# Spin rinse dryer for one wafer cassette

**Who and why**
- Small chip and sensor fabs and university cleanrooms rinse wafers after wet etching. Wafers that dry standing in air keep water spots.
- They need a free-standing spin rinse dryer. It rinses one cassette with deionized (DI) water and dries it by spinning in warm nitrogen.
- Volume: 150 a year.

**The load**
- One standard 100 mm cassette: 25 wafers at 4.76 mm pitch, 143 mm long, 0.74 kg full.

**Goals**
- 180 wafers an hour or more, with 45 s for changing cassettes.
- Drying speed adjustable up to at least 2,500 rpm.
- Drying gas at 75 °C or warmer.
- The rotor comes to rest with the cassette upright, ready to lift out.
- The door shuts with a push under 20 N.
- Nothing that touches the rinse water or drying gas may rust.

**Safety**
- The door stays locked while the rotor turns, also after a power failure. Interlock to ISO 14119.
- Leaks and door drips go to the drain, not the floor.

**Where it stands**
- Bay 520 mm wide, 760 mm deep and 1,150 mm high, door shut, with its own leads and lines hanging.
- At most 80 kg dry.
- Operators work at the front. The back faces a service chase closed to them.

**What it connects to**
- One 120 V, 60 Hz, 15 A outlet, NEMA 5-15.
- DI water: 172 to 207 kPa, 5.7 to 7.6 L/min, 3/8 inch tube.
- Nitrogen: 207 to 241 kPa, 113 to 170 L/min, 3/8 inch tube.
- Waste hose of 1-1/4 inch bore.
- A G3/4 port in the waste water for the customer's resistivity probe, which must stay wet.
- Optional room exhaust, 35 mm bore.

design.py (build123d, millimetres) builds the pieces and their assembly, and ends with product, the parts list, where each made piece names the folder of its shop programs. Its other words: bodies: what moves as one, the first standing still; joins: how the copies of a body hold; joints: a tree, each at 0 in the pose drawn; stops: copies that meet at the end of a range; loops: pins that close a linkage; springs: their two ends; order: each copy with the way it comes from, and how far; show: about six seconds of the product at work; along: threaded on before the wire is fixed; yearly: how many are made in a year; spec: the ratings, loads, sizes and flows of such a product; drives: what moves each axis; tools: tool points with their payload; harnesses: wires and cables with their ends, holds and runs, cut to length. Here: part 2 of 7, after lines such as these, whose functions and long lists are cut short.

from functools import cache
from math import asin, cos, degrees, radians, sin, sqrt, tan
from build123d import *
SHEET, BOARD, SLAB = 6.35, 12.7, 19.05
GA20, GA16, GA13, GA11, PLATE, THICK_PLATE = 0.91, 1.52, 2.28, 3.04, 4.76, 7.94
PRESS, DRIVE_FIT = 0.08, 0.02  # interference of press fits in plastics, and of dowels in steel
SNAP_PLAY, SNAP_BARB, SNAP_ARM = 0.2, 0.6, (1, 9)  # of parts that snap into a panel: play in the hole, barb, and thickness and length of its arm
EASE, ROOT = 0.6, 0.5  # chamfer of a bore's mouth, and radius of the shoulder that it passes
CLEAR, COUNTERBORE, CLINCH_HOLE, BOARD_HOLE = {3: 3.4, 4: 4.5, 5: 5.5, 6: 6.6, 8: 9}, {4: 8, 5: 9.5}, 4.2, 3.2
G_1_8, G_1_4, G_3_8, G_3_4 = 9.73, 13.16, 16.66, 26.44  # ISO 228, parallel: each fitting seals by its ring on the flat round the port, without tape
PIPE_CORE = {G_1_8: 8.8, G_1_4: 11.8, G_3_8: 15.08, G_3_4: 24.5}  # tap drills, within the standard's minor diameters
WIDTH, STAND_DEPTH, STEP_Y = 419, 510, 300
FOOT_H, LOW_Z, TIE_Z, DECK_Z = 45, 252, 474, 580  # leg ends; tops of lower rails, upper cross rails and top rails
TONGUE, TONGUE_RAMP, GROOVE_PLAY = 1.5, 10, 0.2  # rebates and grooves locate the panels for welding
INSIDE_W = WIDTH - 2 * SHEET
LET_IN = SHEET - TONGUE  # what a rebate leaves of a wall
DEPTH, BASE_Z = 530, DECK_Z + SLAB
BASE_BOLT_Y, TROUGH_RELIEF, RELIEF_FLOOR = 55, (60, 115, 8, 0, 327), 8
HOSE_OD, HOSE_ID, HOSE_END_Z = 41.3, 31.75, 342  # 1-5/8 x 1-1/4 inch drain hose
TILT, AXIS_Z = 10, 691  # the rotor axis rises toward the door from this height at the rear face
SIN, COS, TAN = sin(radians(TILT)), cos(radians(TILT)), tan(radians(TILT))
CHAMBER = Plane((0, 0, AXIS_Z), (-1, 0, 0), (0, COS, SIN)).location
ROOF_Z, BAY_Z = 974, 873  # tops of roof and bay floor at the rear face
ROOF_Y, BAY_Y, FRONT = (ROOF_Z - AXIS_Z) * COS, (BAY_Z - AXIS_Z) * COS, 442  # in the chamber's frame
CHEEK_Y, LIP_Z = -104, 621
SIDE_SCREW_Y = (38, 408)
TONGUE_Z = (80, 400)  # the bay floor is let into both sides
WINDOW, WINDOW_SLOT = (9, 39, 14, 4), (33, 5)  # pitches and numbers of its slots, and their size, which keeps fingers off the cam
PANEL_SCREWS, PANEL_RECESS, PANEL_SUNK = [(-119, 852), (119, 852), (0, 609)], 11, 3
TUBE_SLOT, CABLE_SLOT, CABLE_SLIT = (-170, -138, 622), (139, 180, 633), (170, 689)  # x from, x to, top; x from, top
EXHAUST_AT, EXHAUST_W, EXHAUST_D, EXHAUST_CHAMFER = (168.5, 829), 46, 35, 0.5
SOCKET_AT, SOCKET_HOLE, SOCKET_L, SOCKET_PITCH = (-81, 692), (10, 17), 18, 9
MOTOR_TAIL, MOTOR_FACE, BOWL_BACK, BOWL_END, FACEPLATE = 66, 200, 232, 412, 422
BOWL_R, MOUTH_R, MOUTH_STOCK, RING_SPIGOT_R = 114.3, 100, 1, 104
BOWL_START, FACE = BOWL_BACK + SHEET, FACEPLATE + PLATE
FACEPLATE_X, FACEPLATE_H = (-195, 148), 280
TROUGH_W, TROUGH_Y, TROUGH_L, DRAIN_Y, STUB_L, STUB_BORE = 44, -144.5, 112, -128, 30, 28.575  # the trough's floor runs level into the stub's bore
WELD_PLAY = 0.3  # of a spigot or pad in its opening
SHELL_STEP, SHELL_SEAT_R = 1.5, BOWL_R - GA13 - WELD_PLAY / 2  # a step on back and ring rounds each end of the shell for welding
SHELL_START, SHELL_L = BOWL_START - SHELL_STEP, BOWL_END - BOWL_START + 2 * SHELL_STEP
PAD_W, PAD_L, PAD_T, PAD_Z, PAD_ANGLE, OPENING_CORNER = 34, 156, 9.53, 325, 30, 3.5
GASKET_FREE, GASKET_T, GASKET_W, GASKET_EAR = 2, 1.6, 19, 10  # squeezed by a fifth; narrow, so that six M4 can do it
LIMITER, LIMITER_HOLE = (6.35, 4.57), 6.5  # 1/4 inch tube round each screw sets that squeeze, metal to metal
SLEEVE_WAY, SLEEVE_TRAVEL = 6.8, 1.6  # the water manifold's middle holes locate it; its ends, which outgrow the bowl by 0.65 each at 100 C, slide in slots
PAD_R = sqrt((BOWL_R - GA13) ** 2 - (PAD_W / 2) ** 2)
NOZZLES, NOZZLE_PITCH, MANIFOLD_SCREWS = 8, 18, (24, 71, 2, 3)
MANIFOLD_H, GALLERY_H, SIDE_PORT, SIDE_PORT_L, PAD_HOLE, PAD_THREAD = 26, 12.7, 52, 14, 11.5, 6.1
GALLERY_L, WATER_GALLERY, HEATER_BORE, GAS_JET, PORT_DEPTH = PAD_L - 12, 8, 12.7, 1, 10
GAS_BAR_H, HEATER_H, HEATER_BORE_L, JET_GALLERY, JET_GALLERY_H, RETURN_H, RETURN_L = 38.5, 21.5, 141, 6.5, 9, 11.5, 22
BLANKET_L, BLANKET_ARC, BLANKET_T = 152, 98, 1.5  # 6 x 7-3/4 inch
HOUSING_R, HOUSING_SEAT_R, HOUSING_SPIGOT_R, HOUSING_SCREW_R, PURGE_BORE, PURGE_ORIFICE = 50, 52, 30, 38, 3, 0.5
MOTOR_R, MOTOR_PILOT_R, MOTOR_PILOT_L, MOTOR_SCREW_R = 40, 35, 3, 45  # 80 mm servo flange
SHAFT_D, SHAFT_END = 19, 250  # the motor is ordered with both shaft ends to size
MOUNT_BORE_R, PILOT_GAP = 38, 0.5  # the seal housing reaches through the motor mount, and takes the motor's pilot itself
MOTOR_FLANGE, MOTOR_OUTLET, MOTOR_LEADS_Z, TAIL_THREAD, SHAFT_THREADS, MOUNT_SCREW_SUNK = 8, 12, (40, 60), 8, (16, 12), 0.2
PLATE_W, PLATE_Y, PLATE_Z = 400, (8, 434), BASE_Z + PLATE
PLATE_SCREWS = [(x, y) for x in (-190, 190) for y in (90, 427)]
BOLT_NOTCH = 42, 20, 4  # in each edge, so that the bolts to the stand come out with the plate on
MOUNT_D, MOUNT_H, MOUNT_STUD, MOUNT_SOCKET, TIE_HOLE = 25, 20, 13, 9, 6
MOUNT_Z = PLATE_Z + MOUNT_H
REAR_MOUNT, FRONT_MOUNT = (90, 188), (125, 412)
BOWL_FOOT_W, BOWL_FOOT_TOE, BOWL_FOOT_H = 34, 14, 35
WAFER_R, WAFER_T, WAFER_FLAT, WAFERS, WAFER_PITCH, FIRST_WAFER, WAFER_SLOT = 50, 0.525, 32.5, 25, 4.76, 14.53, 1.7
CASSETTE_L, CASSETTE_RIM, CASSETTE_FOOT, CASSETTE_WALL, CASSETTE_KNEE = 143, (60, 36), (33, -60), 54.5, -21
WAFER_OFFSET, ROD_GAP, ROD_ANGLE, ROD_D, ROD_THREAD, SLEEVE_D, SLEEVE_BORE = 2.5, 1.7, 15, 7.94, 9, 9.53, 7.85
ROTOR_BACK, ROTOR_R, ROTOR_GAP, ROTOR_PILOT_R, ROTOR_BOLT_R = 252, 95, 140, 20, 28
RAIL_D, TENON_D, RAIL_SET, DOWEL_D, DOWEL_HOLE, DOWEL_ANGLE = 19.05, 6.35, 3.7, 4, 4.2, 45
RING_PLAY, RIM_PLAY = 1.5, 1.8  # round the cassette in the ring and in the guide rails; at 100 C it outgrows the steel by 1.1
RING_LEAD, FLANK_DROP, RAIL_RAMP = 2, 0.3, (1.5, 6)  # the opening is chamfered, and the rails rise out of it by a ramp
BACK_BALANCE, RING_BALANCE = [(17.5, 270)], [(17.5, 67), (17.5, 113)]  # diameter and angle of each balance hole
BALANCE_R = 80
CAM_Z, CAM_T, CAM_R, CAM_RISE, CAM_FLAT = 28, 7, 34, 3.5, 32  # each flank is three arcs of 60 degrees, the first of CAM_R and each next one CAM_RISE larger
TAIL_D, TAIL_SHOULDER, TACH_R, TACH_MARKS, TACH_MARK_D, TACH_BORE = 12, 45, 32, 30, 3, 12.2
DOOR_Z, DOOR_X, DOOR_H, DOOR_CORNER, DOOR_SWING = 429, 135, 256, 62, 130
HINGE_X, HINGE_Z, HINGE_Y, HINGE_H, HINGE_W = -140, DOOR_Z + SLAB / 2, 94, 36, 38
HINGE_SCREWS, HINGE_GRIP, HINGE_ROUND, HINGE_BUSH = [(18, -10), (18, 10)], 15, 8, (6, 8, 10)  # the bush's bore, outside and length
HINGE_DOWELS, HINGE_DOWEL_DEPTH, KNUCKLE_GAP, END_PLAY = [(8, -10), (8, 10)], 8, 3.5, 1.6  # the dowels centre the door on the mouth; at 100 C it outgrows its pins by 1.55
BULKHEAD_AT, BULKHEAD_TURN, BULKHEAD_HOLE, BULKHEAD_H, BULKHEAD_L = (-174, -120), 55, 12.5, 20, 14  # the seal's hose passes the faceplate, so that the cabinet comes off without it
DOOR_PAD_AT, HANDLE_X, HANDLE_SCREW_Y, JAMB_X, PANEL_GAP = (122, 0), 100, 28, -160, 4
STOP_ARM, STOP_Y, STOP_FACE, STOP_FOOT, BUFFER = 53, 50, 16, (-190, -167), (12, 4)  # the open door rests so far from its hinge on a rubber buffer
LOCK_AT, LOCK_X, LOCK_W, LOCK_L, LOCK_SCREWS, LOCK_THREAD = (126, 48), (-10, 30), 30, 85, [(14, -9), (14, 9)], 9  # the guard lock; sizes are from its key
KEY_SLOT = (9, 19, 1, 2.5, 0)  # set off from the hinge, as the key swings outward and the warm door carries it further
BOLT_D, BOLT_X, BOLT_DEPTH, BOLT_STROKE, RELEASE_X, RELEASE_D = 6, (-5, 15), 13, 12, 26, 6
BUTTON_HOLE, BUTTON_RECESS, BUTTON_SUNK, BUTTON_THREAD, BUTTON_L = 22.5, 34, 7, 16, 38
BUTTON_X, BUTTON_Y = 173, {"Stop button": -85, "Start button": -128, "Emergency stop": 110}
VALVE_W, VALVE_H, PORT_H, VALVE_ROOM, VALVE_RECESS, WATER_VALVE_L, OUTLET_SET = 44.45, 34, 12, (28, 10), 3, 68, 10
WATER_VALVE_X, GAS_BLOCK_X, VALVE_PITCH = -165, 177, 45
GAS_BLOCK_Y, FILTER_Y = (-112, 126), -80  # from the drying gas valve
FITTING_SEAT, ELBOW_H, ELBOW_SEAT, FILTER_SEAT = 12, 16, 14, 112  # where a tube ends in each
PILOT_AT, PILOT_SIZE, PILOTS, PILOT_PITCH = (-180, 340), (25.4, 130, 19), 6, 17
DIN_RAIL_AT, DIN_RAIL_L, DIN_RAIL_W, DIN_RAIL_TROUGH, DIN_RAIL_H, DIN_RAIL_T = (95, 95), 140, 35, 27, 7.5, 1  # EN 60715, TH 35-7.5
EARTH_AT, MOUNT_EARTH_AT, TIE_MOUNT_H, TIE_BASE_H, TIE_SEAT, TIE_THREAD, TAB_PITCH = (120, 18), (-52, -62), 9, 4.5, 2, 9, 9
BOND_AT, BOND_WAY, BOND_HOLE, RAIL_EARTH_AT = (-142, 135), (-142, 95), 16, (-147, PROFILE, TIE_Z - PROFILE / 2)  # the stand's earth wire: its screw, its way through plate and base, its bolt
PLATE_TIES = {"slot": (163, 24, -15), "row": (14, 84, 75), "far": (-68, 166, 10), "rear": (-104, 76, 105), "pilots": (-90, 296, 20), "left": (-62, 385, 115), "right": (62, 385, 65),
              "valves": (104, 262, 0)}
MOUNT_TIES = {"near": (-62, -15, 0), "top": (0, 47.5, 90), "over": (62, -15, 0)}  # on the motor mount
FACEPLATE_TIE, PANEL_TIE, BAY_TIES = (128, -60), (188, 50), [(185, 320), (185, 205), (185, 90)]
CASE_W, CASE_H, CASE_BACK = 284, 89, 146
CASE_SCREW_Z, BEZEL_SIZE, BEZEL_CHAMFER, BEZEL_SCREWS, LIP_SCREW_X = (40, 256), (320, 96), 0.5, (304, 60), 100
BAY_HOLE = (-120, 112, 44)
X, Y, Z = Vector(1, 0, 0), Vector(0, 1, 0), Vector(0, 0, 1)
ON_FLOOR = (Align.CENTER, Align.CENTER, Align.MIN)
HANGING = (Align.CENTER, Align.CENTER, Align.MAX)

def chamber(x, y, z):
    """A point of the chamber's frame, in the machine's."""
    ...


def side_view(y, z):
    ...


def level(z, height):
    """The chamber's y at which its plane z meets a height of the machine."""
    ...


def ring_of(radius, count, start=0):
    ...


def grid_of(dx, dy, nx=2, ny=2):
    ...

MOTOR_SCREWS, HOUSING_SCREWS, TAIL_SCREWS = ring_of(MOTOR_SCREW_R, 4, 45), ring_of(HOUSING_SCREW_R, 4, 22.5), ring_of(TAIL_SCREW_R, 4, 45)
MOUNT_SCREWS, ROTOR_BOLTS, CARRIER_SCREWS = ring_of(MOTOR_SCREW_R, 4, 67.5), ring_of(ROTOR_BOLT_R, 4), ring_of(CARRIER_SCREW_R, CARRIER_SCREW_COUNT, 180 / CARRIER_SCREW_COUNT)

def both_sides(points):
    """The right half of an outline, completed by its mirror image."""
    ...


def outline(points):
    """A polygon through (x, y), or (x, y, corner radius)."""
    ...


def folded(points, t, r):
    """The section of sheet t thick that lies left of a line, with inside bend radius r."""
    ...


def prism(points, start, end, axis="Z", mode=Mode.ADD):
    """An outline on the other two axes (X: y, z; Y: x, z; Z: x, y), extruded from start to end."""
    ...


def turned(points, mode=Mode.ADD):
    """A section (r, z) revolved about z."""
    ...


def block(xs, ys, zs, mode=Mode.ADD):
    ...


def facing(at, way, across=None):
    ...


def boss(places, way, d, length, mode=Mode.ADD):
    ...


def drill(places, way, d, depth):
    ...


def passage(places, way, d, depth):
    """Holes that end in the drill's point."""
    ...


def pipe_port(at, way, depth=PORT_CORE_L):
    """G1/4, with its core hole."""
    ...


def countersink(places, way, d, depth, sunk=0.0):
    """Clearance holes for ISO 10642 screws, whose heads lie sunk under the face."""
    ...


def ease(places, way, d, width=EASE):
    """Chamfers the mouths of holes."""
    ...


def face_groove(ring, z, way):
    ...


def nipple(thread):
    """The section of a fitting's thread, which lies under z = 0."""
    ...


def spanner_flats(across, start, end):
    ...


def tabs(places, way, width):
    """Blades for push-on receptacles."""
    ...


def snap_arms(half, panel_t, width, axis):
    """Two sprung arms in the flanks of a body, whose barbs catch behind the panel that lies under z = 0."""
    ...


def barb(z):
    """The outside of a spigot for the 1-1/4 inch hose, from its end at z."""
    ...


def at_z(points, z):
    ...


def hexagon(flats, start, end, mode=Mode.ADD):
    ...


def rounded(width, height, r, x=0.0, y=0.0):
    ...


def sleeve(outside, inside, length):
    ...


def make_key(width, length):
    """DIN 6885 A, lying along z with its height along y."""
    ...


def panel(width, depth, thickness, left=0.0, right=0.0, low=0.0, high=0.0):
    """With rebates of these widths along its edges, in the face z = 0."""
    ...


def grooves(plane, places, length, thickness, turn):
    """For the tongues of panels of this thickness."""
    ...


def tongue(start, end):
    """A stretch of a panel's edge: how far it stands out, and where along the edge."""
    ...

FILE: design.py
@cache
def make_hose_clamp():
    with BuildPart() as part:
        Cylinder(HOSE_OD / 2 + 0.7, 12)
        block((-9, 9), (HOSE_OD / 2 - 2, HOSE_OD / 2 + 8), (-6, 6))
        boss([(9, HOSE_OD / 2 + 4, 0)], X, 7, 6)
        Cylinder(HOSE_OD / 2, 12, mode=Mode.SUBTRACT)
    return part.part


# ---------------------------------------------------------------- cabinet

@cache
def make_right_side():
    """In the machine's y and z, its outer face toward z."""
    with BuildPart() as part:
        prism([(0, DECK_Z), (DEPTH, DECK_Z), (DEPTH, LIP_Z), (*side_view(CHEEK_Y, FRONT), 6), side_view(ROOF_Y, FRONT), (0, ROOF_Z)], -SHEET / 2, SHEET / 2)
        countersink([(y, DECK_Z + SLAB / 2, SHEET / 2) for y in SIDE_SCREW_Y], -Z, 4, SHEET)
        grooves(Plane.XY.offset(-SHEET / 2), [side_view(BAY_Y - BOARD / 2, sum(TONGUE_Z) / 2)], TONGUE_Z[1] - TONGUE_Z[0], BOARD, TILT)
        roof = [(ROOF_Y - SHEET, 0), (ROOF_Y - SHEET, DEPTH), (ROOF_Y + SHEET, DEPTH), (ROOF_Y + SHEET, 0)]
        prism([side_view(*corner) for corner in roof], -SHEET / 2, TONGUE - SHEET / 2, mode=Mode.SUBTRACT)
    return part.part


@cache
def make_left_side():
    with BuildPart() as part:
        add(mirror(make_right_side(), Plane.XY, mode=Mode.PRIVATE))
    return part.part


ROOF_BACK, BAY_BACK, PANEL_TOP = ROOF_Y * TAN, (BAY_Y - BOARD) * TAN, AXIS_Z + (BAY_Y - BOARD) / COS - 1


@cache
def make_roof():
    return panel(WIDTH - 2 * LET_IN, FRONT - ROOF_BACK, SHEET)


@cache
def make_bay_floor():
    """Lies with its y against the chamber's z."""
    edge = [(0, FRONT - BOARD), *tongue(*TONGUE_Z), (0, BAY_BACK)]
    with BuildPart() as part:
        prism(both_sides([(INSIDE_W / 2 + x, -z) for x, z in edge]), 0, BOARD)
        drill([(BAY_HOLE[0], -BAY_HOLE[1], 0)], Z, BAY_HOLE[2], BOARD)
        drill([(x, -z, 0) for x, z in BAY_TIES], Z, 4, TIE_THREAD)
    return part.part


@cache
def make_grommet():
    r = BAY_HOLE[2] / 2
    with BuildPart() as part:
        turned([(r - 2, -2, 1.5), (r + 3, -2, 1), (r + 3, 0), (r, 0), (r, BOARD), (r + 3, BOARD), (r + 3, BOARD + 2, 1), (r - 2, BOARD + 2, 1.5)])
    return part.part


HOSE_NOTCH = BULKHEAD_AT[0] - 12, BULKHEAD_AT[1] + 12, -60  # clears the bulkhead elbow and the door's hose: its side, its shoulder, and where it meets the jamb
BEZEL_Y = BAY_Y + CASE_H / 2


@cache
def make_front_panel():
    """In the chamber's x and y, its outer face at z = 0."""
    top, right, half, reach = ROOF_Y - SHEET, DOOR_X + PANEL_GAP, DOOR_H / 2 + PANEL_GAP, BOARD / 2 + PANEL_GAP
    round_stop = [(JAMB_X, STOP_Y + reach, 4), (STOP_FOOT[0] - PANEL_GAP, STOP_Y + reach, 4), (STOP_FOOT[0] - PANEL_GAP, STOP_Y - reach, 4), (JAMB_X, STOP_Y - reach, 4)]
    round_hose = [(JAMB_X, HOSE_NOTCH[2], 4), (*HOSE_NOTCH[:2], 4), (HOSE_NOTCH[0], -half, 4)]
    with BuildPart() as part:
        prism([(level(FRONT, BASE_Z), 0), (top, 0), (top, -BOARD), (level(FRONT - BOARD, BASE_Z), -BOARD)], -INSIDE_W / 2, INSIDE_W / 2, "X")
        prism([(right - DOOR_CORNER, -half, 8), (right, DOOR_CORNER - half, 8), (right, half - DOOR_CORNER, 8), (right - DOOR_CORNER, half, 8), (JAMB_X, half, 4),
               *round_stop, *round_hose], -BOARD, 0, mode=Mode.SUBTRACT)
        drill([(LOCK_AT[0] + RELEASE_X, LOCK_AT[1], 0)], -Z, RELEASE_D, BOARD)  # for the tool that releases the lock without power
        prism(both_sides([(CASE_W / 2 + 4, top + 1), (CASE_W / 2 + 4, BAY_Y, 3.5)]), -BOARD, 0, mode=Mode.SUBTRACT)
        drill([(x, BEZEL_Y + y, 0) for x, y in grid_of(*BEZEL_SCREWS)], -Z, 4, BOARD)
        buttons = [(BUTTON_X, y, 0) for y in BUTTON_Y.values()]
        drill(buttons, -Z, BUTTON_HOLE, BOARD)
        drill(buttons, -Z, BUTTON_RECESS, BUTTON_SUNK)
        drill([(*PANEL_TIE, -BOARD)], Z, 4, TIE_THREAD)
    return part.part


@cache
def make_tray_lip():
    return panel(INSIDE_W, LIP_Z - DECK_Z, SHEET)


@cache
def make_panel_lug():
    """Welded under the bay floor; the origin is the mouth of its tapped hole."""
    top = PANEL_TOP + 1 + SHEET * TAN - PANEL_SCREWS[0][1]
    with BuildPart() as part:
        prism([(0, -8), (SLAB, -8), (SLAB, top + SLAB * TAN), (0, top)], -BOARD, BOARD, "X")
        drill([(0, 0, 0)], Y, 5, SLAB)
    return part.part


@cache
def make_rear_panel():
    """In the machine's x and z, its outer face at z = 0."""
    half, slit = INSIDE_W / 2 - 0.5, (CABLE_SLOT[1] - CABLE_SLIT[0]) / 2 - 0.5
    with BuildPart() as part:
        prism([(-half, BASE_Z), (TUBE_SLOT[0], BASE_Z), (TUBE_SLOT[0], TUBE_SLOT[2], 2), (TUBE_SLOT[1], TUBE_SLOT[2], 2), (TUBE_SLOT[1], BASE_Z),
               (CABLE_SLOT[0], BASE_Z), (CABLE_SLOT[0], CABLE_SLOT[2], 2), (CABLE_SLIT[0], CABLE_SLOT[2]), (*CABLE_SLIT, slit), (CABLE_SLOT[1], CABLE_SLIT[1], slit), (CABLE_SLOT[1], BASE_Z),
               (half, BASE_Z), (half, PANEL_TOP), (-half, PANEL_TOP)], -SHEET, 0)
        with BuildSketch():
            with Locations((0, AXIS_Z)):
                with GridLocations(*WINDOW):
                    SlotOverall(*WINDOW_SLOT, rotation=90)
        extrude(amount=-SHEET, mode=Mode.SUBTRACT)
        prism(rounded(*SOCKET_HOLE, 2, *SOCKET_AT), -SHEET, 0, mode=Mode.SUBTRACT)
        drill([(*EXHAUST_AT, 0)], -Z, EXHAUST_D, SHEET)
        drill(at_z(PANEL_SCREWS, 0), -Z, CLEAR[5], SHEET)
        drill(at_z(PANEL_SCREWS, 0), -Z, PANEL_RECESS, PANEL_SUNK)
    return part.part


@cache
def make_exhaust_block():
    with BuildPart() as part:
        prism(rounded(EXHAUST_W, EXHAUST_W, 1.5), 0, BOARD)
        drill([(0, 0, 0)], Z, EXHAUST_D, BOARD)
        chamfer(part.edges().group_by(Axis.Z)[-1], EXHAUST_CHAMFER)
    return part.part


@cache
def make_panel_socket():
    with BuildPart() as part:
        prism(rounded(15, 21, 1), 0, 5)
        prism(rounded(*[size - SNAP_PLAY for size in SOCKET_HOLE], 2), -SOCKET_L, 0)
        snap_arms((SOCKET_HOLE[0] - SNAP_PLAY) / 2, SHEET, 4, "Y")
        drill(at_z(grid_of(0, SOCKET_PITCH, 1), 5), -Z, 5, 12)
    return part.part


BUTTON_BODY = [(0, -BUTTON_L), (10, -BUTTON_L), (10, -BUTTON_THREAD), (11, -BUTTON_THREAD), (11, 0), (14.5, 0)]


@cache
def make_push_button():
    with BuildPart() as part:
        turned([*BUTTON_BODY, (14.5, 8, 1.5), (11.5, 8), (11.5, 6.5), (0, 6.5)])
    return part.part


@cache
def make_emergency_stop():
    with BuildPart() as part:
        turned([*BUTTON_BODY, (14.5, 10), (9, 10), (9, 18), (20, 18), (20, 28, 6), (0, 30)])
    return part.part


@cache
def make_button_nut():
    return sleeve(29, 22, 6)


# ---------------------------------------------------------------- base plate and bowl

WATER_VALVE_SCREWS = [(-28, -14), (28, 14)]
GAS_BLOCK_SCREWS = [(x, y) for x in (-15, 15) for y in (GAS_BLOCK_Y[0] + 7, GAS_BLOCK_Y[1] - 7)]
PILOT_SCREWS = [(7, s * (PILOT_SIZE[1] / 2 - 6)) for s in (-1, 1)]
DIN_RAIL_SCREWS = grid_of(0, 100, 1)


def pad_frame(side):
    """On the inner face of a manifold pad: z outward, y toward the motor. Side 1 is one o'clock, -1 eleven."""
    return CHAMBER * Pos(0, 0, PAD_Z) * Rot(0, 0, -side * PAD_ANGLE) * facing((0, PAD_R, 0), Y, X)


def side_port(side):
    return pad_frame(side) * facing((side * PAD_W / 2, SIDE_PORT, PAD_T + GASKET_T + (GALLERY_H if side > 0 else HEATER_H)), X * side, Y)


def riser_top(side, x):
    """Where the line out of a manifold's side port stands over x."""
    port = Plane(side_port(side))
    return port.origin + port.z_dir * ((x - port.origin.X) / port.z_dir.X)


# Each valve stands so that its tube rises plumb to the manifold.
WATER_RISER, GAS_RISER = riser_top(1, WATER_VALVE_X), riser_top(-1, GAS_BLOCK_X - VALVE_W / 2 - ELBOW_H)
WATER_VALVE_AT, GAS_BLOCK_AT = (WATER_VALVE_X, WATER_RISER.Y - VALVE_W / 2 - ELBOW_H), (GAS_BLOCK_X, GAS_RISER.Y)


def about(centre, points, z):
    return [(centre[0] + x, centre[1] + y, z) for x, y in points]


@cache
def make_base_plate():
    with BuildPart() as part:
        prism(rounded(PLATE_W, PLATE_Y[1] - PLATE_Y[0], 4, 0, sum(PLATE_Y) / 2), 0, PLATE)
        prism([(-85, 70, 8), (-10, 70, 8), (40, 150, 8), (40, 400, 8), (-40, 400, 8), (-55, 170, 8), (-85, 125, 8)], 0, PLATE, mode=Mode.SUBTRACT)
        for s in (-1, 1):
            prism(rounded(*BOLT_NOTCH, s * PLATE_W / 2, BASE_BOLT_Y), 0, PLATE, mode=Mode.SUBTRACT)
        drill(at_z(PLATE_SCREWS, 0), Z, CLEAR[5], PLATE)
        drill([(*BOND_WAY, 0)], Z, BOND_HOLE, PLATE)
        countersink([(s * x, y, 0) for x, y in (REAR_MOUNT, FRONT_MOUNT) for s in (-1, 1)], Z, 6, PLATE)
        drill([*about(WATER_VALVE_AT, WATER_VALVE_SCREWS, 0), *about(GAS_BLOCK_AT, GAS_BLOCK_SCREWS, 0), *about(PILOT_AT, PILOT_SCREWS, 0),
               *about(DIN_RAIL_AT, DIN_RAIL_SCREWS, 0), *at_z([EARTH_AT, BOND_AT, *PLATE_TIES.values()], 0)], Z, 4, PLATE)
        drill([(x, PLATE_Y[0] + 12, 0) for x in (-70, -50, -30, 30, 50)], Z, TIE_HOLE, PLATE)
    return part.part


@cache
def make_plate_lug():
    with BuildPart() as part:
        block((-SLAB / 2, SLAB / 2), (0, BOARD), (PLATE_Z - PANEL_SCREWS[2][1], 5))
        drill([(0, 0, 0)], Y, 5, BOARD)
    return part.part


@cache
def make_rubber_mount():
    with BuildPart() as part:
        Cylinder(MOUNT_D / 2, MOUNT_H, align=ON_FLOOR)
        boss([(0, 0, MOUNT_H)], Z, 6, MOUNT_STUD)
        drill([(0, 0, 0)], Z, 6, MOUNT_SOCKET)
    return part.part


@cache
def make_motor_mount():
    """In the chamber's frame, from the motor's face; its foot is bent level."""
    heel = level(MOTOR_FACE + PLATE, MOUNT_Z)
    foot, half = chamber(0, heel, MOTOR_FACE + PLATE).Y - REAR_MOUNT[1], REAR_MOUNT[0] + 18
    with BuildPart() as part:
        prism(folded([(56, PLATE), (heel, PLATE), (heel + (foot + 16) * SIN, PLATE - (foot + 16) * COS)], PLATE, 6), -half, half, "X")
        prism(both_sides([(half, heel - 5), (half, heel + 22, 10), (48, 55, 15)]), -80, 10, mode=Mode.INTERSECT)
        drill([(0, 0, 0)], Z, 2 * MOUNT_BORE_R, PLATE)
        ease([(0, 0, PLATE)], -Z, 2 * MOUNT_BORE_R)
        countersink(at_z(MOUNT_SCREWS, 0), Z, 4, PLATE, MOUNT_SCREW_SUNK)  # these screws carry the bowl while the motor is off
        drill(at_z(MOTOR_SCREWS, 0), Z, CLEAR[5], PLATE)
        drill(at_z([MOUNT_EARTH_AT, *MOUNT_TIES.values()], 0), Z, 4, PLATE)
        drill([(s * REAR_MOUNT[0], heel + foot * SIN, PLATE - foot * COS) for s in (-1, 1)], (0, COS, SIN), CLEAR[6], PLATE)
    return part.part


@cache
def make_bowl_foot():
    """Welded behind the faceplate; the origin lies on its rubber mount."""
    heel = chamber(0, level(FACEPLATE, MOUNT_Z), FACEPLATE).Y - FRONT_MOUNT[1]
    with BuildPart() as part:
        prism(folded([(-BOWL_FOOT_TOE, 0), (heel, 0), (heel - BOWL_FOOT_H * SIN, BOWL_FOOT_H * COS)], PLATE, 6), -BOWL_FOOT_W / 2, BOWL_FOOT_W / 2, "X")
        drill([(0, 0, 0)], Z, CLEAR[6], PLATE)
    return part.part


def sector(half_angle, middle):
    return [(0, 0), *[ring_of(2 * BOWL_R, 1, middle + a)[0] for a in (-half_angle, 0, half_angle)]]


# The shell's openings in x and z, by their angle from its top
PAD_OPENING = rounded(PAD_W + WELD_PLAY, PAD_L + WELD_PLAY, OPENING_CORNER, 0, PAD_Z - SHELL_START)
TROUGH_OPENING = both_sides([(TROUGH_W / 2 - GA13, -OPENING_CORNER), (TROUGH_W / 2 - GA13, TROUGH_L, OPENING_CORNER)])
SHELL_OPENINGS = {-PAD_ANGLE: PAD_OPENING, PAD_ANGLE: PAD_OPENING, 180: TROUGH_OPENING}


@cache
def make_bowl_shell():
    """Rolled whole; the openings for both manifold pads and the trough are milled in the closed tube."""
    with BuildPart() as part:
        Cylinder(BOWL_R, SHELL_L, align=ON_FLOOR)
        drill([(0, 0, 0)], Z, 2 * (BOWL_R - GA13), SHELL_L)
        for angle, opening in SHELL_OPENINGS.items():
            extrude(Rot(0, 0, angle) * (Plane.XZ * outline(opening)), 2 * BOWL_R, dir=Y.rotate(Axis.Z, angle), mode=Mode.SUBTRACT)
    return part.part


@cache
def make_bowl_back():
    """z = 0 is the seal housing's seat, which is faced and bored in line with the mouth when the bowl is welded."""
    outside, rim = SHEET - THICK_PLATE, SHEET - SHELL_STEP
    with BuildPart() as part:
        turned([(0, outside), (BOWL_R, outside), (BOWL_R, rim), (SHELL_SEAT_R, rim), (SHELL_SEAT_R, SHEET), (0, SHEET)])
        prism(both_sides([(TROUGH_W / 2 + 3, 0), (TROUGH_W / 2 + 3, TROUGH_Y - SHEET, 6)]), outside, rim)
        drill([(0, 0, 0)], -Z, 2 * HOUSING_SEAT_R, THICK_PLATE)
        drill([(0, 0, 0)], Z, 2 * HOUSING_SPIGOT_R, SHEET)
        ease([(0, 0, 0)], Z, 2 * HOUSING_SPIGOT_R)
        drill([(0, DRAIN_Y, outside)], Z, HOSE_ID + WELD_PLAY, THICK_PLATE)
        countersink(at_z(HOUSING_SCREWS, SHEET), -Z, 6, SHEET)
    return part.part


def ring_as_turned():
    """With stock in its mouth."""
    step, top, spigot, bore = FACEPLATE - BOWL_END, FACE - BOWL_END, RING_SPIGOT_R - WELD_PLAY / 2, MOUTH_R - MOUTH_STOCK
    with BuildPart() as part:
        turned([(bore, 3), (SHELL_SEAT_R - 1, 0), (SHELL_SEAT_R, 0), (SHELL_SEAT_R, SHELL_STEP), (BOWL_R, SHELL_STEP), (BOWL_R, step),
                (spigot, step), (spigot, top - ROOT), (spigot - ROOT, top), (MOUTH_R + EASE, top), (bore, top - EASE - MOUTH_STOCK)])
    return part.part


@cache
def make_bowl_ring():
    """The door seal inflates against its bore, which is cut to size when the bowl is welded."""
    with BuildPart() as part:
        add(ring_as_turned())
        drill([(0, 0, 0)], Z, 2 * MOUTH_R, FACE - BOWL_END)
    return part.part


def beside_key(opening):
    *size, x, y = opening
    return rounded(*size, LOCK_AT[0] + x, LOCK_AT[1] + y)


@cache
def make_faceplate():
    with BuildPart() as part:
        prism(rounded(FACEPLATE_X[1] - FACEPLATE_X[0], FACEPLATE_H, 4, sum(FACEPLATE_X) / 2), 0, PLATE)
        drill([(0, 0, 0)], Z, 2 * RING_SPIGOT_R, PLATE)
        drill([p for s in (-1, 1) for p in about((HINGE_X, s * HINGE_Y), HINGE_SCREWS, 0)], Z, 5, PLATE)
        drill([p for s in (-1, 1) for p in about((HINGE_X, s * HINGE_Y), HINGE_DOWELS, 0)], Z, DOWEL_D - DRIVE_FIT, PLATE)
        drill([(*BULKHEAD_AT, 0)], Z, BULKHEAD_HOLE, PLATE)
        prism(beside_key(KEY_SLOT), 0, PLATE, mode=Mode.SUBTRACT)
        countersink(about(LOCK_AT, LOCK_SCREWS, PLATE), -Z, 4, PLATE)
        drill([(*FACEPLATE_TIE, 0)], Z, 4, PLATE)
    return part.part


def behind_open_door(reach):
    """The chamber's x and z of the buffer's seat, so far along the open door from its hinge."""
    swing, back = radians(DOOR_SWING), SLAB / 2 + BUFFER[1]
    return HINGE_X + reach * cos(swing) - back * sin(swing), HINGE_Z + reach * sin(swing) + back * cos(swing)


@cache
def make_door_stop():
    """In the chamber's x and z. It is welded on the faceplate, like the hinges' seats a part of the chamber, so that it prises nothing against the cabinet."""
    inner, outer = [behind_open_door(STOP_ARM + s * STOP_FACE / 2) for s in (-1, 1)]
    with BuildPart() as part:
        prism([(STOP_FOOT[0], FACE), (STOP_FOOT[1], FACE), inner, outer], -BOARD / 2, BOARD / 2)
    return part.part


TROUGH_RIM = -sqrt(BOWL_R ** 2 - (TROUGH_W / 2 - GA13) ** 2)  # it stands on the outside of the shell, flush with the opening


@cache
def make_trough():
    with BuildPart() as part:
        prism(folded(both_sides([(-TROUGH_W / 2, TROUGH_RIM), (-TROUGH_W / 2, TROUGH_Y)]), GA13, 3), 0, TROUGH_L)
    return part.part


@cache
def make_trough_end():
    with BuildPart() as part:
        prism(both_sides([(TROUGH_W / 2, 0), (TROUGH_W / 2, TROUGH_Y, 3 + GA13)]), 0, GA13)
        drill([(0, 0, 0)], Z, 2 * BOWL_R, GA13)
    return part.part


@cache
def make_drain_stub():
    """From 1-3/8 inch tube, with a barb for the drain hose."""
    length = STUB_L + SHELL_START - BOWL_BACK
    with BuildPart() as part:
        turned([(STUB_BORE / 2, 0), *barb(0), (HOSE_ID / 2, length), (STUB_BORE / 2, length)])
    return part.part


JETS = grid_of(0, NOZZLE_PITCH, 1, NOZZLES)
NOZZLE_THREAD, NOZZLE_LAND, NOZZLE_FLATS, NOZZLE_TIP = 7.5, 3, (8, 5), -GASKET_T - PAD_T - 2
NOZZLE_BORES = 3, 2.5, 1.4, 4  # seat of the core, swirl chamber, orifice and mouth
SWIRL_SEAT, SWIRL_L, SWIRL_SLOT, SWIRL_WEB, SWIRL_ANGLE, SWIRL_RIB = 5.5, 2.5, 1.2, 0.9, 30, (0.4, 0.13)  # the seat lies so far behind the tip


@cache
def make_manifold_pad():
    with BuildPart() as part:
        prism(rounded(PAD_W, PAD_L, OPENING_CORNER), 0, PAD_T)
        drill(at_z(JETS, 0), Z, PAD_HOLE, PAD_T)
        drill(at_z(grid_of(*MANIFOLD_SCREWS), PAD_T), -Z, 4, PAD_THREAD)  # blind, so that the bowl stays tight
    return part.part


@cache
def make_manifold_gasket():
    """A strip round the jets, with ears that the screws locate; drawn unsqueezed."""
    across, pitch, _, rows = MANIFOLD_SCREWS
    with BuildPart() as part:
        with BuildSketch() as sketch:
            Rectangle(GASKET_W, pitch * (rows - 1))
            with GridLocations(0, pitch, 1, rows):
                SlotCenterToCenter(across, GASKET_EAR)
            fillet(sketch.vertices().filter_by_position(Axis.X, -GASKET_W / 2 - 0.1, GASKET_W / 2 + 0.1), 1.5)
        extrude(amount=GASKET_FREE)
        drill(at_z(JETS, 0), Z, PAD_HOLE, GASKET_FREE)
        drill(at_z(grid_of(*MANIFOLD_SCREWS), 0), Z, LIMITER_HOLE, GASKET_FREE)
    return part.part


@cache
def make_manifold_sleeve():
    """Stands on the pad and carries the clamp plate, so that the screw's load passes by the PVDF."""
    return sleeve(*LIMITER, GASKET_T + MANIFOLD_H)


@cache
def make_manifold_spacer():
    """Between pad and gas manifold."""
    return sleeve(*LIMITER, GASKET_T)


@cache
def make_clamp_plate():
    """Spreads the gasket's load over the water manifold."""
    with BuildPart() as part:
        prism(rounded(PAD_W, PAD_L, 3), 0, GA13)
        drill(at_z(grid_of(*MANIFOLD_SCREWS), 0), Z, CLEAR[4], GA13)
    return part.part


def manifold_bar(side, height, inlet, hole):
    """What both manifolds share: the bar, its six screws and the G1/4 inlet on the lower side."""
    Box(PAD_W, PAD_L, height, align=ON_FLOOR)
    drill(at_z(grid_of(*MANIFOLD_SCREWS), 0), Z, hole, height)
    pipe_port((side * PAD_W / 2, SIDE_PORT, inlet), X * -side, SIDE_PORT_L)


@cache
def make_water_manifold():
    with BuildPart() as part:
        manifold_bar(1, MANIFOLD_H, GALLERY_H, SLEEVE_WAY)
        with BuildSketch():
            with Locations(*[(x, y) for x, y in grid_of(*MANIFOLD_SCREWS) if y]):
                SlotCenterToCenter(SLEEVE_TRAVEL, SLEEVE_WAY, rotation=90)
        extrude(amount=MANIFOLD_H, mode=Mode.SUBTRACT)
        drill([(0, PAD_L / 2, GALLERY_H)], -Y, WATER_GALLERY, GALLERY_L)
        drill([(0, PAD_L / 2, GALLERY_H)], -Y, G_1_8, PORT_DEPTH)  # G1/8 for the purge check valve
        drill(at_z(JETS, 0), Z, 5, GALLERY_H)
        drill(at_z(JETS, 0), Z, 6, NOZZLE_THREAD + 1)
    return part.part


@cache
def make_nozzle():
    """M6 into the manifold; each sprays a cone of 0.85 litres a minute at 2 bar."""
    tip, (bore, swirl, orifice, mouth) = NOZZLE_TIP, [d / 2 for d in NOZZLE_BORES]
    with BuildPart() as part:
        turned([(bore, NOZZLE_THREAD), (2.4, NOZZLE_THREAD), (3, NOZZLE_THREAD - EASE), (3, 1.5), (2.35, 1.5), (2.35, 0), (4.7, 0), (4.7, tip),
                (mouth, tip), (orifice, tip + mouth - orifice), (orifice, tip + NOZZLE_LAND), (swirl, tip + NOZZLE_LAND + (swirl - orifice) * tan(radians(20))),
                (swirl, tip + SWIRL_SEAT), (bore, tip + SWIRL_SEAT + (bore - swirl) * tan(radians(20)))])
        spanner_flats(NOZZLE_FLATS[0], tip, tip + NOZZLE_FLATS[1])
    return part.part


@cache
def make_swirl_core():
    """Two slanted slots spin the water before the orifice; two crush ribs keep the core from turning."""
    d, (rib_w, rib_h) = NOZZLE_BORES[0] + PRESS, SWIRL_RIB
    with BuildPart() as part:
        Cylinder(d / 2, SWIRL_L)
        chamfer(part.edges().filter_by(GeomType.CIRCLE), 0.25)
        for s in (-1, 1):
            prism([(-rib_w, s * (d / 2 - rib_h)), (rib_w, s * (d / 2 - rib_h)), (0, s * (d / 2 + rib_h))], -SWIRL_L / 4, SWIRL_L / 4)
        with PolarLocations(SWIRL_WEB / 2, 2):
            Box(d, SWIRL_SLOT, 3 * SWIRL_L, rotation=(SWIRL_ANGLE, 0, 0), align=(Align.MIN, Align.CENTER, Align.CENTER), mode=Mode.SUBTRACT)
    return part.part


THERMOSTAT_Y, THERMOSTAT_H, HEATER_L, HEATER_R, HEATER_HEAD = -50, 11, 140, 4.75, 14
MANIFOLD_EARTH_Y, TOP_THREAD = 40, 6
SENSOR_PORT, SENSOR_PROBE, SENSOR_L = (PAD_W / 2, -59, 10.5), (4, 15), 24  # the temperature switch's probe lies in the gas that leaves the heater
THERMOSTAT_D, BOOT_ROOM, BOOT_REACH, BOOT_WALL, BOOT_SKIRT, BOOT_GRIP = 15, (19, 8), (-7, 13), 1.2, 7, 0.4

@cache
def make_gas_manifold():
    """All the gas sweeps the whole cartridge heater, turns behind the plug, and runs back under it to eight jets."""
    with BuildPart() as part:
        manifold_bar(-1, GAS_BAR_H, HEATER_H, CLEAR[4])
        passage([(0, PAD_L / 2, HEATER_H)], -Y, HEATER_BORE, HEATER_BORE_L)
        drill([(0, PAD_L / 2, HEATER_H)], -Y, G_3_8, PORT_DEPTH)  # G3/8 for the heater
        drill([(PAD_W / 2, SIDE_PORT, HEATER_H)], -X, G_1_8, PAD_W / 2)  # G1/8 for the pressure switch
        pipe_port((0, -PAD_L / 2, RETURN_H), Y, RETURN_L)
        passage([(0, -PAD_L / 2, JET_GALLERY_H)], Y, JET_GALLERY, GALLERY_L)
        drill(at_z(JETS, 0), Z, GAS_JET, JET_GALLERY_H)
        drill([SENSOR_PORT], -X, G_1_8, PORT_DEPTH)  # G1/8 for the temperature switch
        passage([SENSOR_PORT], -X, PIPE_CORE[G_1_8], PAD_W / 2)
        drill([(0, y, GAS_BAR_H) for y in (THERMOSTAT_Y, MANIFOLD_EARTH_Y)], -Z, 4, TOP_THREAD)
    return part.part


@cache
def make_cartridge_heater():
    with BuildPart() as part:
        turned([*nipple(G_3_8), (5, 0), (5, HEATER_HEAD), (0, HEATER_HEAD)])
        Cylinder(HEATER_R, HEATER_L, align=HANGING)
        hexagon(21, 0, 7)
    return part.part


@cache
def make_temperature_switch():
    with BuildPart() as part:
        turned([*nipple(G_1_8), (6, 0), (6, SENSOR_L, 1), (0, SENSOR_L)])
        boss([(0, 0, 0)], -Z, *SENSOR_PROBE)
        hexagon(14, 0, 6)
    return part.part


@cache
def make_thermostat():
    with BuildPart() as part:
        turned([(0, -4), (2, -4), (2, 0), (THERMOSTAT_D / 2, 0), (THERMOSTAT_D / 2, THERMOSTAT_H), (0, THERMOSTAT_H)])
        hexagon(16, 0, 3)
        tabs(at_z(grid_of(TAB_PITCH, 0, 2, 1), THERMOSTAT_H), Z, 4.8)
    return part.part


@cache
def make_terminal_boot(d):
    """Threaded on the wires, which leave along y; it grips the top of a switch d across and hoods its two live blades."""
    (width, height), (back, mouth) = BOOT_ROOM, BOOT_REACH
    with BuildPart() as part:
        turned([(0, -BOOT_SKIRT), (d / 2 + BOOT_WALL, -BOOT_SKIRT), (d / 2 + BOOT_WALL, BOOT_WALL), (0, BOOT_WALL)])
        prism(rounded(width + 2 * BOOT_WALL, height + 2 * BOOT_WALL, 2, 0, height / 2), back - BOOT_WALL, mouth, "Y")
        block((-width / 2, width / 2), BOOT_REACH, (0, height), Mode.SUBTRACT)
        drill([(0, 0, 0)], -Z, d - BOOT_GRIP, BOOT_SKIRT)
    return part.part


@cache
def make_blanket_heater():
    with BuildPart() as part:
        turned([(BOWL_R, 0), (BOWL_R + BLANKET_T, 0), (BOWL_R + BLANKET_T, BLANKET_L), (BOWL_R, BLANKET_L)])
        prism(sector(BLANKET_ARC / 2, 180), 0, BLANKET_L, mode=Mode.INTERSECT)
        block((-BOWL_R - 8, -BOWL_R - 0.5), (-10, 10), (8, 38))  # the thermostat's pocket
    return part.part


# ---------------------------------------------------------------- drive

HUB_START, SPACER_START, SPACER_R, LABYRINTH, LIP_SEAL_Z = BOWL_BACK, MOTOR_FACE + 4, 17.5, 0.4, 211
HUB_R, HUB_GAP, GAS_GROOVE_R = 20.5, 0.5, SPACER_R + 3
TAIL_END, PURGE_Z, WEEP_Z, LIP_SEAL_R, LIP_SEAL_W = CAM_Z + 1, LIP_SEAL_Z + 10.5, LIP_SEAL_Z - 2.5, 23.5, 7
KEY, TAIL_KEY, DOWEL_L, SPACER_CONE = (6, 16), (4, 16), 12, (1.2, 4)
KEY_AT, TAIL_KEY_AT = Pos(0, SHAFT_D / 2 - 0.5, SHAFT_END - 9.5), Pos(0, TAIL_D / 2 - 0.5, CAM_Z + 11)
DOWEL_AT = ring_of(ROTOR_BOLT_R, 1, DOWEL_ANGLE)
KEYWAY, TAIL_KEYWAY = (KEY[0], SHAFT_D / 2 + 2.8), (TAIL_KEY[0], TAIL_D / 2 + 1.8)  # DIN 6885: width, and reach from the axis


def keyway(size, start, end):
    block((-size[0] / 2, size[0] / 2), (0, size[1]), (start, end), Mode.SUBTRACT)


@cache
def make_motor_case():
    """In the chamber's frame."""
    with BuildPart() as part:
        turned([(0, MOTOR_TAIL), (MOTOR_R, MOTOR_TAIL, 2), (MOTOR_R, MOTOR_TAIL + 18), (MOTOR_R - 1, MOTOR_TAIL + 18), (MOTOR_R - 1, MOTOR_FACE),
                (MOTOR_PILOT_R - 0.02, MOTOR_FACE), (MOTOR_PILOT_R - 0.02, MOTOR_FACE + MOTOR_PILOT_L), (0, MOTOR_FACE + MOTOR_PILOT_L)])
        prism(rounded(2 * MOTOR_R, 2 * MOTOR_R, 6), MOTOR_FACE - MOTOR_FLANGE, MOTOR_FACE)
        block((-MOTOR_R - MOTOR_OUTLET, 0), (-14, 14), (MOTOR_TAIL + MOTOR_LEADS_Z[0] - 10, MOTOR_TAIL + MOTOR_LEADS_Z[1] + 10))
        drill([(0, 0, MOTOR_TAIL)], Z, 25.1, MOTOR_FACE)
        drill(at_z(MOTOR_SCREWS, MOTOR_FACE), -Z, CLEAR[5], MOTOR_FLANGE)
        drill(at_z(TAIL_SCREWS, MOTOR_TAIL), Z, 4, TAIL_THREAD)
    return part.part


@cache
def make_motor_shaft():
    nose, tail = SHAFT_D / 2 - 0.01, TAIL_D / 2 - 0.01
    with BuildPart() as part:
        turned([(0, TAIL_END), (tail, TAIL_END), (tail, TAIL_SHOULDER), (9, TAIL_SHOULDER), (9, MOTOR_TAIL), (12.5, MOTOR_TAIL),
                (12.5, SPACER_START), (nose, SPACER_START), (nose, SHAFT_END - 1), (nose - 1, SHAFT_END), (0, SHAFT_END)])
        add(KEY_AT * make_key(*KEY), mode=Mode.SUBTRACT)
        add([TAIL_KEY_AT * Pos(0, lift) * make_key(*TAIL_KEY) for lift in (0, TAIL_KEY[0] / 2)], mode=Mode.SUBTRACT)
        drill([(0, 0, SHAFT_END)], -Z, 6, SHAFT_THREADS[0])
        drill([(0, 0, TAIL_END)], Z, 4, SHAFT_THREADS[1])
    return part.part


@cache
def make_seal_housing():
    """Centres the motor on the bowl. Nitrogen enters the groove in front of the lip seal and leaves along the labyrinth."""
    back, top, pilot, spigot = MOTOR_FACE + PLATE, BOWL_START, MOUNT_BORE_R - 0.03, HOUSING_SPIGOT_R - 0.05
    mouth, floor, recess = MOTOR_FACE + PILOT_GAP, MOTOR_FACE + MOTOR_PILOT_L + PILOT_GAP, HUB_R + HUB_GAP
    with BuildPart() as part:
        turned([(LIP_SEAL_R + 0.5, floor), (MOTOR_PILOT_R, floor, ROOT), (MOTOR_PILOT_R, mouth + 0.3), (MOTOR_PILOT_R + 0.3, mouth),
                (pilot - 0.3, mouth), (pilot, mouth + 0.3), (pilot, back, ROOT), (HOUSING_R - ROOT, back), (HOUSING_R, back + ROOT),
                (HOUSING_R, BOWL_BACK - ROOT), (HOUSING_R - ROOT, BOWL_BACK), (spigot, BOWL_BACK, ROOT), (spigot, top - ROOT), (spigot - ROOT, top),
                (recess + ROOT, top), (recess, top - ROOT), (recess, HUB_START - 1, ROOT), (SPACER_R + LABYRINTH, HUB_START - 1), (SPACER_R + LABYRINTH, LIP_SEAL_Z + 14),
                (GAS_GROOVE_R, LIP_SEAL_Z + 14, ROOT), (GAS_GROOVE_R, LIP_SEAL_Z + LIP_SEAL_W), (LIP_SEAL_R, LIP_SEAL_Z + LIP_SEAL_W, ROOT), (LIP_SEAL_R, floor + 1.5)])
        face_groove("Housing O-ring", BOWL_BACK, -1)
        drill([(-HOUSING_R, 0, PURGE_Z)], X, 5, 7)
        drill([(-HOUSING_R, 0, PURGE_Z)], X, PURGE_BORE, HOUSING_R - SPACER_R)
        drill([(0, -HOUSING_R, WEEP_Z)], Y, PURGE_BORE, HOUSING_R - SPACER_R)  # what passes the seal drips out before the motor
        drill(at_z(MOTOR_SCREWS, back), Z, 5, 10)
        drill(at_z(MOUNT_SCREWS, back), Z, 4, 10)
        drill(at_z(HOUSING_SCREWS, BOWL_BACK), -Z, 6, 12)
    return part.part


@cache
def make_lip_seal():
    """DIN 3760, 35 x 47 x 7, its rubber jacket 0.2 oversize; the lip is PTFE, as it runs dry."""
    with BuildPart() as part:
        turned([(SPACER_R + 1, 0), (LIP_SEAL_R + 0.1, 0), (LIP_SEAL_R + 0.1, LIP_SEAL_W, EASE), (LIP_SEAL_R - 1.5, LIP_SEAL_W), (LIP_SEAL_R - 1.5, 2),
                (SPACER_R + 2.5, 2), (SPACER_R + 2, 6), (SPACER_R, 6), (SPACER_R, 5)])
    return part.part


@cache
def make_shaft_spacer():
    """Hardened and ground, as the seal's lip runs on it. It goes in on the motor's shaft, cone first, the way that the lip points."""
    length, bore, (drop, lead) = HUB_START - SPACER_START, SHAFT_D / 2, SPACER_CONE
    with BuildPart() as part:
        turned([(bore + EASE, 0), (SPACER_R, 0), (SPACER_R, length - lead), (SPACER_R - drop, length), (bore, length), (bore, EASE)])
    return part.part


@cache
def make_drive_plate():
    """z = 0 is the rotor's seat; a dowel lets the rotor on only in the position that the stop cam sets upright."""
    bore, start, pilot = SHAFT_D / 2, HUB_START - ROTOR_BACK, ROTOR_PILOT_R - 0.02
    with BuildPart() as part:
        turned([(bore, start + EASE), (bore + EASE, start), (HUB_R - ROOT, start), (HUB_R, start + ROOT), (HUB_R, -10, 1), (34, -10), (34.5, -9.5), (34.5, -0.5), (34, 0),
                (pilot, 0, ROOT), (pilot, 4), (pilot - EASE, 5), (17, 5), (17, 0, ROOT), (bore, 0)])
        face_groove("Hub O-ring", start, 1)  # seals on the spacer's end, outside the keyway
        keyway(KEYWAY, start, 0)
        drill(at_z(ROTOR_BOLTS, 0), -Z, 6, 10)
        drill(at_z(DOWEL_AT, 0), -Z, DOWEL_D - DRIVE_FIT, 10)
    return part.part


SHAFT_CAP_T, HEAD_GLAND_R, HEAD_GLAND_Z, HEAD_RING_Z = 6, 4.5, 1.7, 2.3  # the screw's cone squeezes its ring by 18 % in this corner


@cache
def make_shaft_cap():
    """One O-ring under it and one under its screw's head keep the water from shaft and key."""
    with BuildPart() as part:
        turned([(0, 0), (16.4, 0), (16.8, 0.4), (16.8, SHAFT_CAP_T - ROOT), (16.3, SHAFT_CAP_T), (0, SHAFT_CAP_T)])
        face_groove("Cap O-ring", 0, 1)
        countersink([(0, 0, SHAFT_CAP_T)], -Z, 6, SHAFT_CAP_T)
        turned([(0, HEAD_GLAND_Z), (HEAD_GLAND_R, HEAD_GLAND_Z, ROOT), (HEAD_GLAND_R, SHAFT_CAP_T), (0, SHAFT_CAP_T)], Mode.SUBTRACT)
    return part.part


# ---------------------------------------------------------------- rotor and its load

CASSETTE_SLOPE = (CASSETTE_FOOT[0], CASSETTE_KNEE - CASSETTE_WALL + CASSETTE_FOOT[0])  # where the 45 degree flank ends
UPPER_RAIL = (CASSETTE_RIM[0] + RIM_PLAY + RAIL_SET, CASSETTE_RIM[1] + RIM_PLAY + RAIL_SET - WAFER_OFFSET)
LOWER_RAIL = ((CASSETTE_WALL + CASSETTE_SLOPE[0] + RAIL_D / sqrt(2)) / 2, (CASSETTE_KNEE + CASSETTE_SLOPE[1] - RAIL_D / sqrt(2)) / 2 - WAFER_OFFSET)
ROD_R = WAFER_R + ROD_GAP + SLEEVE_D / 2
RAILS = both_sides([UPPER_RAIL, LOWER_RAIL])
RODS = both_sides([(ROD_R * sin(radians(ROD_ANGLE)), ROD_R * cos(radians(ROD_ANGLE)) - WAFER_OFFSET)])


def rotor_disc(balance):
    Cylinder(ROTOR_R, SHEET, align=ON_FLOOR)
    drill(at_z(RAILS, 0), Z, TENON_D, SHEET)
    drill(at_z(RODS, 0), Z, CLEAR[4], SHEET)
    for d, angle in balance:
        drill(at_z(ring_of(BALANCE_R, 1, angle), 0), Z, d, SHEET)


@cache
def make_rotor_back():
    with BuildPart() as part:
        rotor_disc(BACK_BALANCE)
        drill([(0, 0, 0)], Z, 2 * ROTOR_PILOT_R, SHEET)
        ease([(0, 0, 0)], Z, 2 * ROTOR_PILOT_R)
        drill(at_z(DOWEL_AT, 0), Z, DOWEL_HOLE, SHEET)
        drill(at_z(ROTOR_BOLTS, 0), Z, CLEAR[6], SHEET)
    return part.part


def cassette_way():
    side, foot, flank = CASSETTE_RIM[0] + RING_PLAY, CASSETTE_FOOT[0] + RING_PLAY, CASSETTE_KNEE - CASSETTE_WALL - FLANK_DROP
    corners = [(side, CASSETTE_RIM[1] + RING_PLAY, 2), (side, side + flank, 2), (foot, foot + flank, 4), (foot, CASSETTE_FOOT[1] - RING_PLAY, 2)]
    return both_sides([(x, y - WAFER_OFFSET, r) for x, y, r in corners])


@cache
def make_rotor_ring():
    """Its opening passes the loaded cassette."""
    with BuildPart() as part:
        rotor_disc(RING_BALANCE)
        prism(cassette_way(), 0, SHEET, mode=Mode.SUBTRACT)
        chamfer(part.edges(Select.LAST).group_by(Axis.Z)[-1], RING_LEAD)
        drill([(0, -WAFER_OFFSET, 0)], Z, 2 * (WAFER_R + ROD_GAP), SHEET)
    return part.part


def rail_bar():
    """Welded in the chamfers of its tenons, and round both shoulders."""
    tenon, (drop, ramp) = TENON_D / 2 - 0.03, RAIL_RAMP
    end = [(0, -SHEET), (tenon - ROOT, -SHEET), (tenon, ROOT - SHEET), (tenon, 0), (RAIL_D / 2 - drop, 0), (RAIL_D / 2, ramp)]
    turned([*end, *[(r, ROTOR_GAP - z) for r, z in reversed(end)]])


@cache
def make_support_rail():
    with BuildPart() as part:
        rail_bar()
    return part.part


@cache
def make_guide_rail():
    """Its rebate takes the cassette's rim; a gauge of the cassette's shape holds it square for welding."""
    with BuildPart() as part:
        rail_bar()
        block((-RAIL_D, -RAIL_SET), (-RAIL_D, -RAIL_SET), (0, ROTOR_GAP), Mode.SUBTRACT)
    return part.part


@cache
def make_retaining_rod():
    with BuildPart() as part:
        Cylinder(ROD_D / 2, ROTOR_GAP, align=ON_FLOOR)
        drill([(0, 0, 0)], Z, 4, ROD_THREAD)
        drill([(0, 0, ROTOR_GAP)], -Z, 4, ROD_THREAD)
    return part.part


@cache
def make_rod_sleeve():
    return sleeve(SLEEVE_D, SLEEVE_BORE, ROTOR_GAP - 1)


@cache
def make_cassette():
    """Wafer slots 100: 25 places from the crossbar's end face, which is z = 0."""
    (rim_x, rim_y), (foot_x, foot_y) = CASSETTE_RIM, CASSETTE_FOOT
    wall = [(45, rim_y), (45, -17), (foot_x - 5, -34), (foot_x - 5, foot_y), CASSETTE_FOOT, CASSETTE_SLOPE, (CASSETTE_WALL, CASSETTE_KNEE), (CASSETTE_WALL, rim_y - 5), (rim_x, rim_y - 5), CASSETTE_RIM]
    vee = WAFER_R * sqrt(2)
    slot = outline(both_sides([(WAFER_R + 1, rim_y + 1), (WAFER_R + 1, WAFER_R + 1 - vee), (20, 20 - vee)]))
    with BuildPart() as part:
        prism(wall, 0, CASSETTE_L)
        block((WAFER_R - 1, rim_x), (10, 24), (10, CASSETTE_L - 10), Mode.SUBTRACT)  # wash windows
        mirror(about=Plane.YZ)
        block((-46, 46), (-17, -7), (0, 6))
        prism(both_sides([(46, rim_y), (46, -18), (foot_x - 4, -35)]), CASSETTE_L - 4, CASSETTE_L)
        extrude([Pos(0, 0, FIRST_WAFER + k * WAFER_PITCH) * slot.face() for k in range(WAFERS)], WAFER_SLOT / 2, both=True, mode=Mode.SUBTRACT)
    return part.part


@cache
def make_wafer():
    with BuildPart() as part:
        Cylinder(WAFER_R, WAFER_T, align=ON_FLOOR)
        block((-WAFER_R, WAFER_R), (-WAFER_R, -sqrt(WAFER_R ** 2 - (WAFER_FLAT / 2) ** 2)), (0, WAFER_T), Mode.SUBTRACT)
    return part.part
